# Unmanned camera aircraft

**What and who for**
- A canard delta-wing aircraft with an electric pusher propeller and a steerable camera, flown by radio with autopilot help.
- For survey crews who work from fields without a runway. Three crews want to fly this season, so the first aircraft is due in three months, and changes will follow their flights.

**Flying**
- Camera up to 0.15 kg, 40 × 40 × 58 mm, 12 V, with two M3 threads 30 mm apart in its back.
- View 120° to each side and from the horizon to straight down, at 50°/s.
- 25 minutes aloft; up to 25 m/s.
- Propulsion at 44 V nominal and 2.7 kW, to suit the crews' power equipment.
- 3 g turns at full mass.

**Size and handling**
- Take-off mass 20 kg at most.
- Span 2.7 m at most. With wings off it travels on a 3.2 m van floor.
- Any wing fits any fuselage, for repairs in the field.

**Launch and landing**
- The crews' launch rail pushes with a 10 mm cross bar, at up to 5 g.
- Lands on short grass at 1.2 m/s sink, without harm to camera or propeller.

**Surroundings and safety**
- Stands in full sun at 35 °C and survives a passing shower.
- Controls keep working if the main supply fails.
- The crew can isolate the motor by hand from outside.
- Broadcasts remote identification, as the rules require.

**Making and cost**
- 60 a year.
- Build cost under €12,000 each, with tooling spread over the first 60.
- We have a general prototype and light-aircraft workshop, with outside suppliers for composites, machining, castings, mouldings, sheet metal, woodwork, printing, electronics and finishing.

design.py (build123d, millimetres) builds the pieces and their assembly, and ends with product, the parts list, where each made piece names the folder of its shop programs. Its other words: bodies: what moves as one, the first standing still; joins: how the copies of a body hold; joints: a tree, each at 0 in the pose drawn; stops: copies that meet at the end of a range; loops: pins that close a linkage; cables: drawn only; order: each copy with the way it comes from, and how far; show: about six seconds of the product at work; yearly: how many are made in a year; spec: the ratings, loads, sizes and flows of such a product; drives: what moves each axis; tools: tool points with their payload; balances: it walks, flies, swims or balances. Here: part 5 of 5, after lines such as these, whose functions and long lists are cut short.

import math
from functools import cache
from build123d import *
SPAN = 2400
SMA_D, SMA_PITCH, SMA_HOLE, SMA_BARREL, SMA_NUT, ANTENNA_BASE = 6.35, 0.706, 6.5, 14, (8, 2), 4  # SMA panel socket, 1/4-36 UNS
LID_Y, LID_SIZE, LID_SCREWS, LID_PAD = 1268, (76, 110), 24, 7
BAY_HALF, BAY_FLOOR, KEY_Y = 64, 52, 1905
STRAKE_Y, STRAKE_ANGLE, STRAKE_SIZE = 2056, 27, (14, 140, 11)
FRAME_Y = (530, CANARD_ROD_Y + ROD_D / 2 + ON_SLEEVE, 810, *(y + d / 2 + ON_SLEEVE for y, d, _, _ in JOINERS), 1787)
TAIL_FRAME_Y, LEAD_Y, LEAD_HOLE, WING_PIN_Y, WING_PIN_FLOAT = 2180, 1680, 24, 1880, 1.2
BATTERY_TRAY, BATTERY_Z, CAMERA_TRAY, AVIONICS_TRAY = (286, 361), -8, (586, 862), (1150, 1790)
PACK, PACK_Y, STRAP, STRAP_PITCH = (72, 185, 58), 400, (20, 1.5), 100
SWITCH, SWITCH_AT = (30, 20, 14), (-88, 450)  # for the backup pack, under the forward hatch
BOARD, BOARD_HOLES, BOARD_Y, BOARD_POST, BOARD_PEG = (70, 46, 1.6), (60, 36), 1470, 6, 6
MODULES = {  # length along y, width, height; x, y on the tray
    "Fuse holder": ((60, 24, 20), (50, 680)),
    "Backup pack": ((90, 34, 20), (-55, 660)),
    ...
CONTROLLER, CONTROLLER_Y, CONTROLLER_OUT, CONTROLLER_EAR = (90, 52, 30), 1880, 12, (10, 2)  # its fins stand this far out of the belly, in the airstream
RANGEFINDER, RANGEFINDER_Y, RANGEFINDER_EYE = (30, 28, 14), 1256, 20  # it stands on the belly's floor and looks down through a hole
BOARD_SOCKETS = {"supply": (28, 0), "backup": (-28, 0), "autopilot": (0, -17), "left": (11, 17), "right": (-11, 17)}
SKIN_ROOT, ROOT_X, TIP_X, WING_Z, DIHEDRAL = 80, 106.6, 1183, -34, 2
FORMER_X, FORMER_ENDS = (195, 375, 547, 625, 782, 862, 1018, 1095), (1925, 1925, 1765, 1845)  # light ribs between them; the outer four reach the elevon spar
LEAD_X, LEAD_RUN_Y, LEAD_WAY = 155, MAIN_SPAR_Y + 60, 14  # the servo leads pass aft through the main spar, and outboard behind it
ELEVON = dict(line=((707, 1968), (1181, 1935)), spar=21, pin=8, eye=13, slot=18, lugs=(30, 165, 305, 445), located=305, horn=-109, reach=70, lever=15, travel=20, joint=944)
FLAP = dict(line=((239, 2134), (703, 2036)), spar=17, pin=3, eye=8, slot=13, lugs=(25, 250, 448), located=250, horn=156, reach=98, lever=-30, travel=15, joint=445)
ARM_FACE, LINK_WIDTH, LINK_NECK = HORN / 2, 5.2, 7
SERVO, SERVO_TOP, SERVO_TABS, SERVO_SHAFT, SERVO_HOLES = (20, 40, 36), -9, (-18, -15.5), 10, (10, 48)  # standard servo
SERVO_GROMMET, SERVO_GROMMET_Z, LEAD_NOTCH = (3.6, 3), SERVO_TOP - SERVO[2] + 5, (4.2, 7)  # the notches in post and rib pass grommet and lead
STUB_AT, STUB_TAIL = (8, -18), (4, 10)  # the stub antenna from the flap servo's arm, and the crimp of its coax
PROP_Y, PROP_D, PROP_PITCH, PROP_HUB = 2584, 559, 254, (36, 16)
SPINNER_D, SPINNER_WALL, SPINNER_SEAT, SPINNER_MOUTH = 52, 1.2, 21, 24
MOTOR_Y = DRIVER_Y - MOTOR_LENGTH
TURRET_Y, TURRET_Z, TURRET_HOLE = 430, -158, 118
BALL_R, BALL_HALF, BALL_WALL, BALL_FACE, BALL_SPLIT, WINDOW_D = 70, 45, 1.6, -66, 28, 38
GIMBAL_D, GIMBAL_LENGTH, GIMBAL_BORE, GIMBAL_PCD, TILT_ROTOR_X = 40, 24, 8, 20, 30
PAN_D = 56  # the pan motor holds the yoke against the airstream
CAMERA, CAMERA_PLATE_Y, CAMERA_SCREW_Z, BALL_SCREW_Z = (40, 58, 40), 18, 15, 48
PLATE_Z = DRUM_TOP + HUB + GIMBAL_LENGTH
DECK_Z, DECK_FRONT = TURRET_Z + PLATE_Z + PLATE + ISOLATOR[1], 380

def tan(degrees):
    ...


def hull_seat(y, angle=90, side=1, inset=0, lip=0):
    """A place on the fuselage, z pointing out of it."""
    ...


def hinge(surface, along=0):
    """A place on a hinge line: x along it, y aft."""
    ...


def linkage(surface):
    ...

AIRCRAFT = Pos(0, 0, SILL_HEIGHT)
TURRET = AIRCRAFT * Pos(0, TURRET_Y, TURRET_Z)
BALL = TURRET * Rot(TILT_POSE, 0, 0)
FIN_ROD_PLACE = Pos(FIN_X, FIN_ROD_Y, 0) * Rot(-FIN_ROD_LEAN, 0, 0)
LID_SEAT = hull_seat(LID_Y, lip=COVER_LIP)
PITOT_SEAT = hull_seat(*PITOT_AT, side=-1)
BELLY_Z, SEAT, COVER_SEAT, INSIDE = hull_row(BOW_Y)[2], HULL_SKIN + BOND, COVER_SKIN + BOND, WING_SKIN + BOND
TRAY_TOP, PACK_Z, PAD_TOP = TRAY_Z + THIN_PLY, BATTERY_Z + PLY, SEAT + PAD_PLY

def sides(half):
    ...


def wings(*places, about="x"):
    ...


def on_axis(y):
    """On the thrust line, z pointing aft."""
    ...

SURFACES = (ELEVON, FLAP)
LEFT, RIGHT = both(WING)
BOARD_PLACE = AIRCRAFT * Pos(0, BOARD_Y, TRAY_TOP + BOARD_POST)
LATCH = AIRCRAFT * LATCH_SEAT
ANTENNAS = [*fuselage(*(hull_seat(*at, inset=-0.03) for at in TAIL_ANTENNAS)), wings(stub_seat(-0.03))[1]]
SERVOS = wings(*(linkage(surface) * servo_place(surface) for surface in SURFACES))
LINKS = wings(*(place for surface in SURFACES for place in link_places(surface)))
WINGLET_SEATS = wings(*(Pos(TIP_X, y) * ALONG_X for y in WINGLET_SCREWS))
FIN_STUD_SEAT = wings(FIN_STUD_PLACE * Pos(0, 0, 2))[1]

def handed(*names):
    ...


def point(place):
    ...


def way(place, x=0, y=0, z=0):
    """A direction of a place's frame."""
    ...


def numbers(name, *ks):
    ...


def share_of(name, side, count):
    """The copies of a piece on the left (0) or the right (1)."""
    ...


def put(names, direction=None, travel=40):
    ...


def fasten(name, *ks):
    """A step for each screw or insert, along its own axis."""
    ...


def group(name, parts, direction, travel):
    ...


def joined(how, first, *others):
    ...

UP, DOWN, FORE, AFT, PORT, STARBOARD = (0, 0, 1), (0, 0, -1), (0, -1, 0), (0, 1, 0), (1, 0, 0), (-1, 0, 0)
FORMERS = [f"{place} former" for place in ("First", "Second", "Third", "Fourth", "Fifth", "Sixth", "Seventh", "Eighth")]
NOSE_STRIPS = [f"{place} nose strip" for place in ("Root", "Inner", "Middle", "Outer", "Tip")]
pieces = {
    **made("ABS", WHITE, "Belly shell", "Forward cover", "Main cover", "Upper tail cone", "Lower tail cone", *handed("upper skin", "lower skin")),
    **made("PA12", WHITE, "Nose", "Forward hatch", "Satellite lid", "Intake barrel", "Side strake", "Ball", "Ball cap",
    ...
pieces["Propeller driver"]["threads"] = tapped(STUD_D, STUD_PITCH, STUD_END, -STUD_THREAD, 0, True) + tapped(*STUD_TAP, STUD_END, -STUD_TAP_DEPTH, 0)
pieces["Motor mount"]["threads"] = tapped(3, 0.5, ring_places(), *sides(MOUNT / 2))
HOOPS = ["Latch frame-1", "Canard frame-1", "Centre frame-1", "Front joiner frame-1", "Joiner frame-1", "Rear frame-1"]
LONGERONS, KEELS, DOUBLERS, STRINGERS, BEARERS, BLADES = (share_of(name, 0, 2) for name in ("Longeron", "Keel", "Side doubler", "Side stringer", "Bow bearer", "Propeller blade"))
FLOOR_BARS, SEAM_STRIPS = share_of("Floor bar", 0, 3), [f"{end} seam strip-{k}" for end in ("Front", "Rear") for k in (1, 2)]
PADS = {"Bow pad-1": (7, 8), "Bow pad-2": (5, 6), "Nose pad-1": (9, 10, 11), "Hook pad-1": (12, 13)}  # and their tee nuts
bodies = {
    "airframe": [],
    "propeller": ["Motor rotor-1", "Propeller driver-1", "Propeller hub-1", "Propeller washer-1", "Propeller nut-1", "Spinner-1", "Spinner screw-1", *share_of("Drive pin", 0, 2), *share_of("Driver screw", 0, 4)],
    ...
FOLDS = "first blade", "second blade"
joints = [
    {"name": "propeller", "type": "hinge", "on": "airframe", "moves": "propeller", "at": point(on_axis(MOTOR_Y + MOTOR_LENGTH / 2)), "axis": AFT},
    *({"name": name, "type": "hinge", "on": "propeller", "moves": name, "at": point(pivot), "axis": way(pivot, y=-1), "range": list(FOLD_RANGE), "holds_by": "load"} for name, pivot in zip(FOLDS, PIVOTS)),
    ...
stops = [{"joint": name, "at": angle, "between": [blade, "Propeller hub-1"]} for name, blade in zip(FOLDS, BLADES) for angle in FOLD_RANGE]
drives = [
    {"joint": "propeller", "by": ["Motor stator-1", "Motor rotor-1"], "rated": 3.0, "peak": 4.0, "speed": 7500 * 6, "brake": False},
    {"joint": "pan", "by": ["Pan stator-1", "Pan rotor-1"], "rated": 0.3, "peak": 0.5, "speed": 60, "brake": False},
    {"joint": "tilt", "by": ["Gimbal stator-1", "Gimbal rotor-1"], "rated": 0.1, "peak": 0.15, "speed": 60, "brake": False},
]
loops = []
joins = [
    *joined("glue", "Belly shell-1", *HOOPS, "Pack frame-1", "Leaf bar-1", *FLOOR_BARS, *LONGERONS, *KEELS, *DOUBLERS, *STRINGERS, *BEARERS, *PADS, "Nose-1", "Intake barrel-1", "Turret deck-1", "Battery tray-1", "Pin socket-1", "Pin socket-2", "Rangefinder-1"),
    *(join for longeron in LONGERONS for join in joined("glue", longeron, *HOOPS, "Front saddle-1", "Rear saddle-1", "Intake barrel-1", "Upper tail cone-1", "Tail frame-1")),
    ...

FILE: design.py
def add_wing(side):
    """Enters the bodies, joints and joins of the left (0) or right (1) wing, and gives the steps that build it."""
    hand, n, sign = ("Left", "Right")[side], side + 1, 1 - 2 * side
    up, down, out, inboard = way((LEFT, RIGHT)[side], z=1), way((LEFT, RIGHT)[side], z=-1), (sign, 0, 0), (-sign, 0, 0)
    lower, upper, panel, block_, root, fin_ = (f"{hand} {name}-1" for name in ("lower skin", "upper skin", "panel", "fin block", "fin root", "fin"))
    ribs_ = [f"{name} rib-{n}" for name in ("Root", "Panel", "Joiner", "Crank", "Outer")]
    formers, strips = ([f"{name}-{n}" for name in names] for names in (FORMERS, NOSE_STRIPS))
    spar, web, elevon_spar, flap_spar, tip = (f"{name}-{n}" for name in ("Main spar", "Rear panel web", "Elevon spar", "Flap spar", "Tip block"))
    wells = numbers("Pocket well", *((1, 2), (3,))[side])
    caps = share_of("Spar cap", side, 2)
    inside = *ribs_, *formers, *strips, web, elevon_spar, flap_spar, tip, block_
    joins.extend([
        *joined("glue", lower, *inside, caps[1], upper, f"Tip skid-{n}"), *joined("glue", upper, *(name for name in inside if name != web), caps[0], *wells),
        *joined("glue", panel, upper, *ribs_[:2], formers[0], web, caps[0]), *joined("glue", spar, *ribs_, *formers, *caps), *joined("glue", block_, ribs_[0], web),
        *joined("glue", web, *ribs_[:2]), *joined("glue", elevon_spar, ribs_[4], *formers[4:]),
        *([strip, rib_, "glue"] for strip, rib_ in zip(strips, ribs_)),
        *joined("glue", f"Front wing sleeve-{n}", *ribs_[:2], formers[0], f"Front collar-{n}"), *joined("glue", f"Main wing sleeve-{n}", *ribs_[:3], *formers[:2], f"Main collar-{n}"),
        *joined("glue", f"Wing pin-{n}", *ribs_[:2], formers[0]), *joined("glue", f"Fin rod-{n}", block_, root, fin_), *joined("glue", root, fin_, upper),
        [f"Front collar-{n}", f"Collar insert-{2 * n - 1}", "press"], [f"Main collar-{n}", f"Collar insert-{2 * n}", "press"],
        *joined("press", tip, *share_of("Winglet insert", side, 2)), [root, f"Fin insert-{n}", "press"],
        [f"{hand} canard-1", f"Canard insert-{n}", "press"], [f"{hand} canard-1", f"Canard pin-{n}", "glue"],
        *joined("glue", elevon_spar, *share_of("Elevon lug", side, 4)), *joined("glue", flap_spar, *share_of("Flap lug", side, 3)),
        [f"{hand} inner flap-1", f"Flap horn-{n}", "glue"], [f"{hand} outer flap-1", f"Keeper insert-{n}", "press"],
        [f"{hand} inner elevon-1", f"Cross pin-{2 * n - 1}", "press"], [f"Elevon horn-{n}", f"Cross pin-{2 * n}", "press"],
        *joined("press", f"Torque tube-{n}", *share_of("Cross pin", side, 2)), [f"Torque tube-{n}", f"Elevon horn-{n}", "glue"],
    ])
    order = [
        put(lower),
        *group(f"{hand} skeleton", [
            put(f"Main wing sleeve-{n}"), put(f"Main collar-{n}", out, 35), put(ribs_[2], out, 15),
            put(formers[1], inboard, 280), put(ribs_[1], inboard, 190), put(formers[0], inboard, 100), put(ribs_[0], inboard, 10),
            put(f"Front wing sleeve-{n}", inboard, 220), put(f"Front collar-{n}", out, 35), put(f"Wing pin-{n}", inboard, 220), *fasten("Collar insert", 2 * n - 1, 2 * n),
            put(spar, up, 100), put([*ribs_[3:], *formers[2:]], down, 100), put(caps[1], down, 20), put(strips, FORE, 30)], up, 100),
        *(put(name, up, 100) for name in (web, elevon_spar, flap_spar, tip, block_)), *fasten("Winglet insert", 2 * n - 1, 2 * n),
    ]
    for i in (1, 0):
        surface, name, k = SURFACES[i], ("elevon", "flap")[i], 2 * side + i + 1
        title, frame, axis = f"{hand.lower()} {name}", wings(linkage(surface))[side], way(SERVOS[k - 1], z=1)
        arm, rod, mount = f"Short arm-{n}" if i == 0 else ("Double arm-1", "Long arm-1")[side], f"{name.title()} pushrod-{n}", f"{hand} {name} servo frame-1"
        front, rear, aft, servo_rib_ = 2 * k - 1, 2 * k, way(frame, y=1), f"{name.title()} servo rib-{n}"
        own = [f"Torque tube-{n}", f"Elevon horn-{n}", f"Cross pin-{2 * n - 1}", f"Cross pin-{2 * n}"] if i == 0 else [f"Hinge wire-{n}", f"Flap horn-{n}", f"Keeper insert-{n}", f"Keeper screw-{n}"]
        inner, outer = (f"{hand} {half} {name}-1" for half in ("inner", "outer"))
        bonded = [put(inner), put(outer, way((LEFT, RIGHT)[side], x=sign), 10)]
        bodies[title] = [inner, outer, *own, f"Link ball-{rear}", f"Link screw-{rear}"]
        bodies[title + " arm"] = [f"Servo output-{k}", arm, f"Arm screw-{k}", f"Link ball-{front}", f"Link screw-{front}"]
        bodies[title + " rod"] = [rod, *numbers("Link eye", front, rear), *numbers("Link nut", front, rear)]
        turn, travel = way(frame, x=1), list(sides(surface["travel"]))
        joints.extend([
            {"name": title, "type": "hinge", "on": "airframe", "moves": title + " arm", "at": point(SERVOS[k - 1] * Pos(0, 0, SERVO_TOP)), "axis": turn, "range": travel},
            {"name": title + " rod", "type": "hinge", "on": title + " arm", "moves": title + " rod", "at": point(LINKS[front - 1]), "axis": turn},
            {"name": title + " hinge", "type": "hinge", "on": "airframe", "moves": title, "at": point(wings(hinge(surface, surface["located"]))[side]), "axis": turn},
        ])
        loops.append({"between": [title + " rod", title], "at": point(LINKS[rear - 1]), "axis": turn})
        drives.append({"joint": title, "by": [f"Servo case-{k}", f"Servo output-{k}"], "rated": 1.0, "peak": 3.0, "speed": 400, "brake": False})
        joins.extend([[lower, mount, "glue"], *joined("glue", servo_rib_, mount, lower, upper, spar, flap_spar), [inner, outer, "glue"], [f"Servo output-{k}", arm, "press"]])
        fours = range(4 * k - 3, 4 * k + 1)
        order += [
            *group(title + " servo", [put(servo_rib_), put(mount, axis, 10), put([f"Servo case-{k}", f"Servo output-{k}"], axis, 50), *fasten("Servo screw", *fours),
                                      put(arm, axis, 10), *fasten("Arm screw", k)], up, 80),
            put(f"{hand} {name} servo cover-1", down, 30), *fasten("Service screw", *fours), put(share_of(f"{name.title()} lug", side, len(surface["lugs"])), aft, 20),
        ]
        if i == 0:
            order += [*group(title, bonded, aft, 50), put(own[1], up, 60), put(own[0], axis, 640), put(own[2:], down, 35)]
        else:
            order += [*group(title, [*bonded, put(own[1], down, 20), *fasten("Keeper insert", n)], aft, 50), put(own[0], axis, 500), *fasten("Keeper screw", n)]
        ends = [put(names, way(LINKS[end - 1], y=-1), 15) for end in (front, rear) for names in (f"Link nut-{end}", [f"Link eye-{end}", f"Link ball-{end}"])]
        order += [*group(title + " rod", [put(rod), *ends], axis, 10), *fasten("Link screw", front, rear)]
    stub = [put("Antenna base-4", up, 10), put("Stub antenna-1", way(ANTENNAS[3], z=1), 20), put("Antenna nut-4", way(ANTENNAS[3], z=-1), 12)] * side
    stud = [put("Fin stud-1", way(FIN_STUD_SEAT, z=1), 10)] * side
    lean = way(wings(FIN_ROD_PLACE)[side], z=1)
    return order + [
        put(caps[0], up, 20), *group(upper[:-2], [put(upper), put(panel, down, 20), put(wells, down, 20), *stub], up, 100),
        put(f"Tip skid-{n}", down, 10), put(f"{hand} winglet-1", way(WINGLET_SEATS[2 * side], z=1), 20), *fasten("Winglet screw", 2 * n - 1, 2 * n),
        *group(fin_[:-2], [put(root), put(fin_, up, 10), put(f"Fin rod-{n}", [-v for v in lean], 210), *fasten("Fin insert", n), *stud], lean, 80),
        *fasten("Rear fin screw", n),
    ]


BALL_FORE, BALL_AFT = way(BALL, y=-1), way(BALL, y=1)
turret_steps = [
    put("Ball-1"), *fasten("Ball insert"), put("Window-1", BALL_FORE, 10), put(["Gimbal stator-1", "Gimbal rotor-1"], PORT, 30), *fasten("Tilt rotor screw"),
    put(["Bearing outer ring-1", "Bearing inner ring-1"], STARBOARD, 15),
    *group("camera", [put("Camera plate-1"), put("Camera-1", BALL_FORE, 10), *fasten("Camera screw"), put("Inertial sensor-1", BALL_AFT, 10)], BALL_AFT, 100),
    put("Ball cap-1", BALL_AFT, 30), *fasten("Cap screw"),
    *group("right yoke", [put("Right yoke-1"), *fasten("Yoke insert")], STARBOARD, 80), put("Left yoke-1", PORT, 80), *fasten("Yoke screw"), *fasten("Tilt stator screw"), *fasten("Hub insert"),
    *group("pan motor", [put("Pan hub-1"), put("Hub bush-1", DOWN, 10), put(["Pan stator-1", "Pan rotor-1"], UP, 10), *fasten("Pan rotor screw")], UP, 15), *fasten("Hub screw"),
    *group("turret plate", [put("Turret plate-1"), put("Plate bush-1", UP, 10), put("Pan stop-1", DOWN, 10), *fasten("Pan stop screw"),
                            put(share_of("Isolator", 0, 4), UP, 10), *fasten("Isolator screw")], UP, 15), *fasten("Pan stator screw"),
]
tail_steps = [
    put("Lower tail cone-1"), put("Tail skid-1", DOWN, 15), put("Tail frame-1", UP, 100), *group("bulkhead", [put("Motor bulkhead-1"), put(share_of("Tee nut", 0, 4), FORE, 10)], UP, 80),
    put(SEAM_STRIPS, UP, 20),
    *group("upper cone", [put("Upper tail cone-1"), put("Side strake-1", way(hull_seat(STRAKE_Y, STRAKE_ANGLE), z=1), 15),
                          *(put(f"Antenna {name}-{k + 1}", way(ANTENNAS[k], z=z), 18) for name, z in (("base", 1), ("post", 1), ("nut", -1)) for k in range(3))], UP, 170),
    *group("motor", [put("Motor mount-1"), put(["Motor stator-1", "Motor rotor-1"], AFT, 10), *fasten("Motor screw")], AFT, 30), *fasten("Mount screw"),
    put("Tail ring-1", AFT, 90), *fasten("Ring screw"),
]
gear_steps = [
    *group("bow", [put("Main bow-1"), put(["Skid-1", "Skid-2"], DOWN, 15), *fasten("Skid screw", 1, 2, 3, 4)], DOWN, 20),
    *group("nose leg", [put("Nose leaf-1"), put("Skid-3", DOWN, 30), *fasten("Skid screw", 5, 6)], DOWN, 20), *fasten("Spring screw"),
    put("Launch hook-1", DOWN, 20), *fasten("Hook screw"),
]
order = [
    put("Belly shell-1"), *(step for pad, nuts in PADS.items() for step in group(pad.replace("-", " "), [put(pad), put(numbers("Tee nut", *nuts), UP, 10)], UP, 110)),
    put("Rangefinder-1", UP, 110),
    *group("skeleton", [put(LONGERONS[0]), put(HOOPS, STARBOARD, 20), put(LONGERONS[1], STARBOARD, 20), put(DOUBLERS[0], PORT, 20), put(DOUBLERS[1], STARBOARD, 20),
                        put(STRINGERS[0], PORT, 20), put(STRINGERS[1], STARBOARD, 20), put(["Leaf bar-1", *FLOOR_BARS[::2]], DOWN, 40), put(FLOOR_BARS[1], DOWN, 40),
                        put(KEELS, DOWN, 20), put(BEARERS, DOWN, 40), put("Camera tray-1", FORE, 400), put("Avionics tray-1", AFT, 1100)], UP, 130),
    put("Pack frame-1", UP, 110), put("Turret deck-1", UP, 60), put(["Canard sleeve-1", "Front centre sleeve-1", "Main centre sleeve-1"], PORT, 220), put("Pin socket-1", STARBOARD, 20), put("Pin socket-2", PORT, 20),
    put([f"{name}-1" for name in MODULES], UP, 150), put(share_of("Board post", 0, 4), UP, 100), *fasten("Board insert"),
    put("Servo board-1", UP, 100), *fasten("Board screw"),
    *group("nose", [put("Nose-1"), *fasten("Hatch insert"), put("Pitot tube-1", way(PITOT_SEAT, z=1), 15)], UP, 130), put("Battery tray-1", UP, 120),
    put(share_of("Pack stop", 0, 2), UP, 120), put(share_of("Stop pad", 0, 2), UP, 120), put(["Backup switch-1", "Backup slider-1"], UP, 120),

    *group("barrel", [put("Intake barrel-1"), *fasten("Cover insert", 4), *fasten("Tail insert"), *fasten("Controller insert"),
                      {"group": "bay", "steps": [put("Bay liner-1"), put(["Arming socket-1", "Arming key-1"], DOWN, 30), put("Panel nut-2", UP, 30)]},
                      {"put": ["@bay"], "path": [[0, 0, -30], [0, -200, 0]]}, put("Drain tube-1", DOWN, 160)], AFT, 400),
    put("Motor controller-1", DOWN, 25), *fasten("Controller screw"),
    *group("front saddle", [put("Front saddle-1"), *fasten("Cover insert", 1), put("Hatch peg-1", UP, 15)], UP, 30),
    *group("rear saddle", [put("Rear saddle-1"), *fasten("Cover insert", 2, 3)], UP, 30),
    *group("turret", turret_steps, DOWN, 100), *fasten("Deck screw"),
    *group("left pack", [put("Main pack-1"), put("Pack pad-1", STARBOARD, 10)], UP, 150), put("Main pack-2", UP, 150), {"put": ["Pack strap-1", "Pack strap-2"], "in_place": "tied"},
    *group("tail", tail_steps, AFT, 260), *fasten("Tail screw"), *gear_steps,
    *group("hatch", [put("Forward hatch-1"), put(["Latch housing-1", "Latch spindle-1"], way(LATCH, z=1), 30), put("Panel nut-1", way(LATCH, z=-1), 25)], UP, 150),
    *({"put": [name], "path": [way(LATCH, z=-15), [0, 220, 0], [0, 0, 100]]} for name in ("Latch cam-1", "Cam washer-1", "Cam screw-1")),
    *fasten("Hatch screw"),
    *group("forward cover", [put("Forward cover-1"), put(share_of("Cover tongue", 0, 4), DOWN, 30)], UP, 160),
    *group("main cover", [put("Main cover-1"), put(share_of("Cover tongue", 1, 4), DOWN, 30), put("Satellite lid-1", DOWN, 20), put("Satellite receiver-1", DOWN, 20), *fasten("Lid screw")], UP, 160), *fasten("Cover screw"),
    put(["Front joiner-1", "Main joiner-1", "Canard rod-1"], PORT, 600),
    *(step for side, (hand, out) in enumerate((("Left", PORT), ("Right", STARBOARD))) for step in (
        *group(f"{hand} wing", add_wing(side), out, 400), *fasten("Front lock screw", side + 1), *fasten("Main lock screw", side + 1),
        *group(f"{hand} canard", [put(f"{hand} canard-1"), put(f"Canard pin-{side + 1}", (-out[0], 0, 0), 20), *fasten("Canard insert", side + 1)], out, 220),
        *fasten("Canard lock screw", side + 1))),
    *group("driver", [put("Propeller driver-1"), put(["Drive pin-1", "Drive pin-2"], AFT, 10)], AFT, 10), *fasten("Driver screw"),
    put(["Propeller hub-1", *BLADES], AFT, 40), put("Propeller washer-1", AFT, 20), put("Propeller nut-1", AFT, 20), put("Spinner-1", AFT, 25), *fasten("Spinner screw"),
]


def cable(d, colour, *corners, carriers=()):
    """A cable along straight runs between its corners, bent on 3.3 diameters. carriers: the body of each corner, if not the airframe."""
    spots, through = [place.position for place in corners], []
    for k, spot in enumerate(spots):
        runs = [(b - a).normalized() for a, b in zip(spots[max(k - 1, 0):k + 1], spots[max(k, 1):k + 2])]
        back = 3.3 * d * tan(runs[0].get_angle(runs[-1]) / 2)
        ends = zip(runs, (-back, back)) if back > 0.1 else [(runs[0], 0)]
        through += [[(carriers[k:] or ["airframe"])[0], point(Pos(spot + run * far)), [round(v, 4) for v in run]] for run, far in ends]
    return {"d": d, "finish": f"{colour} rubber", "through": through}


def lead(d, colour, *corners):
    """A cable in the fuselage. A corner without a height lies just over the trays."""
    return cable(d, colour, *(corner if isinstance(corner, Location) else AIRCRAFT * Pos(*(*corner, TRAY_TOP + 6)[:3]) for corner in corners))


def plug(name, end, x, out=22):
    """From the front (-1) or rear (1) socket of a unit, straight out."""
    (length, _, _), (_, y) = MODULES[name]
    return [(x, y + end * (length / 2 + far)) for far in (-3, out)]


def into(*socket):
    return plug(*socket)[::-1]


def from_board(socket):
    x, y = BOARD_SOCKETS[socket]
    return [BOARD_PLACE * Pos(x, y, z) for z in (BOARD[2], 28)]


def to_switch(x):
    """Forward through the latch frame, and into the backup switch."""
    return [(x, FRAME_Y[0] - 8, SWITCH_LEADS), (x - 11, PACK_END + 4, SWITCH_LEADS), (x - 11, SWITCH_AT[1] + SWITCH[0] / 2 - 3, SWITCH_LEADS)]


def controller_plug(end, x):
    """From the motor controller's front (-1) or rear (1) socket, straight out."""
    return [(x, CONTROLLER_Y + end * (CONTROLLER[0] / 2 + far), CONTROLLER_LEADS) for far in (-3, 10)]


def to_controller(x, socket_x):
    """Over the rear frame, and down into the motor controller."""
    return [(x, AVIONICS_TRAY[1] + 8), *controller_plug(-1, socket_x)[::-1]]


def to_motor(angle):
    return [on_axis(y) * Rot(0, 0, angle) * Pos(0, -8.5) for y in (MOTOR_Y - 120, MOTOR_Y)]


def to_antenna(k):
    return [ANTENNAS[k] * Pos(0, 0, z) for z in (-25, ANTENNA_BASE - SMA_BARREL + 3)]


def through_root(side, aside, above=0):
    """Out of the fuselage, aft through the main spar, and outboard behind it."""
    corners = ((60, LEAD_Y + aside), (LEAD_X - aside, LEAD_Y + aside), (LEAD_X - aside, LEAD_RUN_Y + aside))
    return [wings(Pos(*corner, above))[side] for corner in corners]


def servo_lead(side, surface, aside):
    front, x = -surface["reach"] - SERVO_SHAFT - SERVO[1] / 2 - SERVO_GROMMET[1], ARM_FACE + SERVO_GROMMET_Z
    socket, ahead = ((linkage(surface) * Pos(x, front - far)).position for far in (0, 1))
    ends = Pos(socket + (ahead - socket) * ((LEAD_RUN_Y + aside - socket.Y) / (ahead - socket).Y)), Pos(socket)
    return lead(3, "black", *plug(WING_PLUGS[side], 1, WING_PLUG_X[side] - (1 - 2 * side) * 2 * aside, 22 + 2 * aside), *through_root(side, aside), *(wings(end)[side] for end in ends))


def turret_lead(x, *corners, last="yoke"):
    """Over the turret deck, down the hollow pan shaft and over the ball into a cheek of the yoke."""
    deck = [*plug("Gimbal controller", -1, 5 * x, 20), (5 * x, FRAME_Y[0] + 15, DECK_Z + 11), (x, TURRET_Y, DECK_Z + 11)]
    drum = [(x, 0, BALL_R + 5), (math.copysign(BALL_HALF + 5.5, x), 0, BALL_R + 5), *corners]
    places = [*(AIRCRAFT * Pos(*(*corner, TRAY_TOP + 6)[:3]) for corner in deck), *(TURRET * Pos(*corner) for corner in drum)]
    return cable(2.4, "black", *places, carriers=["airframe"] * len(deck) + ["yoke"] * (len(drum) - 1) + [last])


PACK_END, PACK_LEADS, SWITCH_LEADS, KEY_FOOT, HIGH = PACK_Y + PACK[1] / 2, PACK_Z + PACK[2] / 2, PACK_Z + 6, BAY_FLOOR - 36, TRAY_TOP + 48
CONTROLLER_LEADS, WING_PLUGS = BELLY_Z + 12, handed("wing connector")
WING_PLUG_X = [MODULES[name][1][0] for name in WING_PLUGS]
STUB = [wings(linkage(FLAP) * Pos(40, y - FLAP["reach"], z))[1] for y, z in ((-80, 4), (STUB_AT[1], -7))]

# Rails
#   44 V 61 A: two 6S packs in series, 80 A fuse, arming key, power module with current sensor, motor controller; 8 mm2 silicone wire.
#   8 V 10 A: the power module's regulator, or else the 2S backup pack and its switch, through the servo board's ideal diode or Schottky diode, and a fuse for each wing.
#   5 V 1.5 A: the servo board's low-dropout converter, which needs only 5.1 V on the servo rail, for the autopilot, which passes it on to radios and sensors.
#   12 V 6 A: the camera regulator, on the power module's fused outlet, for the gimbal controller, camera and video radio.
# Drives and sensors
#   Propeller motor, 80 A peak: 100 A motor controller, three 6 mm2 phase leads; it brakes with the windings, so that the blades fold, and parks the hub level by the index sensor's lead.
#   Four servos with their own sensors, 2.2 A each at stall: autopilot outputs 1 to 4, by the servo board, a wing connector and a lead each; no two of these plugs are alike.
#   The backup pack's voltage, and whether it is the source: two inputs of the autopilot, by the servo board.
#   Pan and tilt motors with their encoders, 2 A and 1 A: gimbal controller, a lead each; the tilt lead passes down the pan shaft.
#   Camera and inertial sensor: gimbal controller, one lead through the pan shaft and the tilt bearing.
#   Satellite receiver, airspeed sensor, rangefinder, current sensor, radios: a port of the autopilot and a lead each.
#   Motor lock: the autopilot frees the throttle at the launch rail's push, and stops the motor by the rangefinder on the landing approach.
#   Stop: the arming key lies in the live core and cuts the motor; the control receiver's kill switch cuts the throttle.
# Plugs, the ties that hold leads to trays and frames, and the single cores of sheathed leads are not drawn
cables = [
    lead(6, "red", (50, PACK_END, PACK_LEADS), (50, 615, PACK_LEADS), *into("Fuse holder", -1, 50, 35)),
    lead(6, "red", *((x, y, PACK_LEADS) for x, y in ((22, PACK_END), (22, 565), (-22, 565), (-22, PACK_END)))),
    lead(6, "black", (-50, PACK_END, PACK_LEADS), (-50, 600, PACK_LEADS), (68, 740, HIGH), (68, 850), (68, 1620), *into("Power module", -1, 52)),
    lead(6, "red", *plug("Fuse holder", 1, 50), (76, 790), (76, 1830), (66, KEY_Y, HIGH), (7, KEY_Y, HIGH), (7, KEY_Y, KEY_FOOT)),
    lead(6, "red", (-7, KEY_Y, KEY_FOOT), (-7, KEY_Y, HIGH), (-7, 1850, HIGH), (40, 1790, HIGH), (40, 1648, HIGH), *into("Power module", -1, 40, 51)),
    *(lead(6, colour, plug("Power module", 1, x)[0], *to_controller(x, x - 16)) for colour, x in (("red", 28.5), ("black", 35.5))),
    *(lead(5.5, "black", *controller_plug(1, x), *to_motor(angle)) for x, angle in ((-16, -90), (9, 0), (16, 90))),
    lead(3, "grey", *controller_plug(1, -9), *to_motor(180)),
    lead(4, "red", *from_board("supply"), (56, BOARD_Y, TRAY_TOP + 34), (52, 1530), (52, 1600), *into("Power module", -1, 33, 55)),
    lead(4, "red", *from_board("backup"), (-56, BOARD_Y, TRAY_TOP + 34), (-66, 1410), (-66, 830), (-80, 760, SWITCH_LEADS), *to_switch(-80)),
    lead(4, "red", *plug("Backup pack", 1, -60, 36), (-73, 741, SWITCH_LEADS), *to_switch(-73)),
    lead(4, "black", *plug("Power module", -1, 46, 25), (60, 1620), (60, 850), *into("Camera regulator", 1, 28)),
    lead(4, "black", plug("Camera regulator", -1, 14)[0], plug("Gimbal controller", 1, 14)[0]),
    lead(4, "black", *plug("Camera regulator", 1, 16, 18), (16, 815, TRAY_TOP + 14), (-12, 815, TRAY_TOP + 14), *into("Video radio", 1, -12, 10)),
    lead(3, "grey", plug("Gimbal controller", 1, -10)[0], plug("Video radio", -1, -10)[0]),
    lead(4, "grey", plug("Gimbal controller", 1, 4)[0], plug("Autopilot", -1, 4)[0]),
    lead(3, "grey", plug("Identity module", 1, 15)[0], plug("Autopilot", -1, 15)[0]),
    lead(3, "grey", *((9, RANGEFINDER_Y + y, BELLY_Z + SEAT + RANGEFINDER[2] / 2) for y in (RANGEFINDER[0] / 2 - 3, 24)), *into("Autopilot", -1, 9, 18)),
    lead(3, "grey", *plug("Airspeed sensor", 1, -24), (-24, 1200), *into("Autopilot", -1, -16)),
    lead(3, "grey", *(AIRCRAFT * LID_SEAT * Pos(0, 0, -LID_PAD - z) for z in (14, 50)), (-6, LID_Y - 90, 20), *into("Autopilot", -1, -6, 50)),
    lead(4, "clear", *plug("Airspeed sensor", 1, -16, 34), (-16, 892, -31), (-76, 770, -34), (-76, 600, -34), (-76, 520, -55), (-70, 345, -55),
         *(AIRCRAFT * PITOT_SEAT * Pos(0, 0, z) for z in (-26, -7))),
    lead(4, "grey", *from_board("autopilot"), (0, 1425, TRAY_TOP + 34), *into("Autopilot", 1, 0)),
    lead(4, "grey", *plug("Autopilot", 1, -17, 12), (-46, 1430), *into("Control receiver", -1, -46)),
    lead(4, "grey", *plug("Autopilot", 1, -11, 14), (-41, 1436), (-41, 1630), *into("Telemetry radio", -1, -6)),
    lead(3, "grey", *plug("Autopilot", 1, 17, 12), (46, 1430), (46, 1595), *into("Power module", -1, 28, 55)),
    lead(3, "grey", *plug("Autopilot", 1, 11, 14), (41, 1436), (41, 1560), (24, 1595), (24, 1625), (20, 1675), (15, 1700), (15, 1765), *to_controller(-12, -12)),
    *(lead(4, "black", *from_board(hand), (x, 1515, TRAY_TOP + 34), *into(name, -1, x, 55)) for hand, name, x in zip(("left", "right"), WING_PLUGS, WING_PLUG_X)),
    *(servo_lead(side, surface, aside) for side in (0, 1) for surface, aside in ((ELEVON, -2), (FLAP, 2))),
    lead(2, "brown", *plug("Video radio", 1, -36), (-60, 900), (-60, 1900), (-40, TAIL_FRAME_Y, 0), *to_antenna(2)),
    lead(2, "brown", *plug("Telemetry radio", 1, -16, 12), (-24, 1800), (-24, 1900), (-20, TAIL_FRAME_Y, -10), *to_antenna(1)),
    lead(2, "brown", *plug("Control receiver", 1, -36), (-36, 1900), (-30, TAIL_FRAME_Y, 10), *to_antenna(0)),
    lead(2, "brown", *plug("Control receiver", -1, -35, 10), (-40, LEAD_Y, WING_Z + 4), *through_root(1, 0, 4)[1:], wings(Pos(FORMER_X[1] + 20, LEAD_RUN_Y, 4))[1], *STUB,
         *(ANTENNAS[3] * Pos(0, 0, ANTENNA_BASE - SMA_BARREL - STUB_TAIL[1] - far) for far in (9, 0))),
    lead(4, "black", *plug("Gimbal controller", -1, 0), *(TURRET * Pos(0, y, PLATE_Z - 4.5) for y in (70, PAN_D / 2 - 0.5))),
    turret_lead(1.4, (BALL_HALF + 5.5, 0, GIMBAL_D / 2 - 0.5)),
    turret_lead(-1.4, (-BALL_HALF - 5.5, 0, 30), (-BALL_HALF - 12, 0, 0), (-CAMERA[0] / 2, 0, 0), last="ball"),
    cable(1.5, "grey", *(BALL * Pos(x, CAMERA_PLATE_Y + y) for x, y in ((-6, 5.5), (-30, 5.5), (-30, -8), (-CAMERA[0] / 2, -8))), carriers=["ball"] * 4),
]

product = {
    "name": "Canard delta camera aircraft",
    "yearly": 60,
    "pieces": pieces,
    "bodies": bodies,
    "joins": joins,
    "joints": joints,
    "stops": stops,
    "loops": loops,
    "drives": drives,
    "tools": [{"on": "Camera-1", "at": point(BALL * Pos(0, CAMERA_PLATE_Y - CAMERA[1] / 2)), "payload_kg": 0.15}],
    "balances": True,
    "cables": cables,
    "order": order,
    "show": [
        {"move": {"propeller": 360, "left elevon": 20, "right elevon": -20, "pan": 80, "tilt": -30}, "seconds": 1.5},
        {"move": {"propeller": 1080, "left elevon": -20, "right elevon": 20, "pan": -80, "tilt": 20}, "seconds": 2},
        {"move": {"propeller": 1800, "left elevon": 15, "right elevon": 15, "left flap": 15, "right flap": 15, "pan": 0, "tilt": 60}, "seconds": 1.5},
        {"move": {"propeller": 2520, "left elevon": 0, "right elevon": 0, "left flap": 0, "right flap": 0, "tilt": 0}, "seconds": 1.5},
        {"move": dict.fromkeys(FOLDS, 85), "seconds": 1},
    ],
    "spec": {"size": [SPAN, PROP_Y + PROP_HUB[1] / 2 + SPINNER_D / 2, None], "grams": 14500, "volts": 44, "watts": 2700},
}
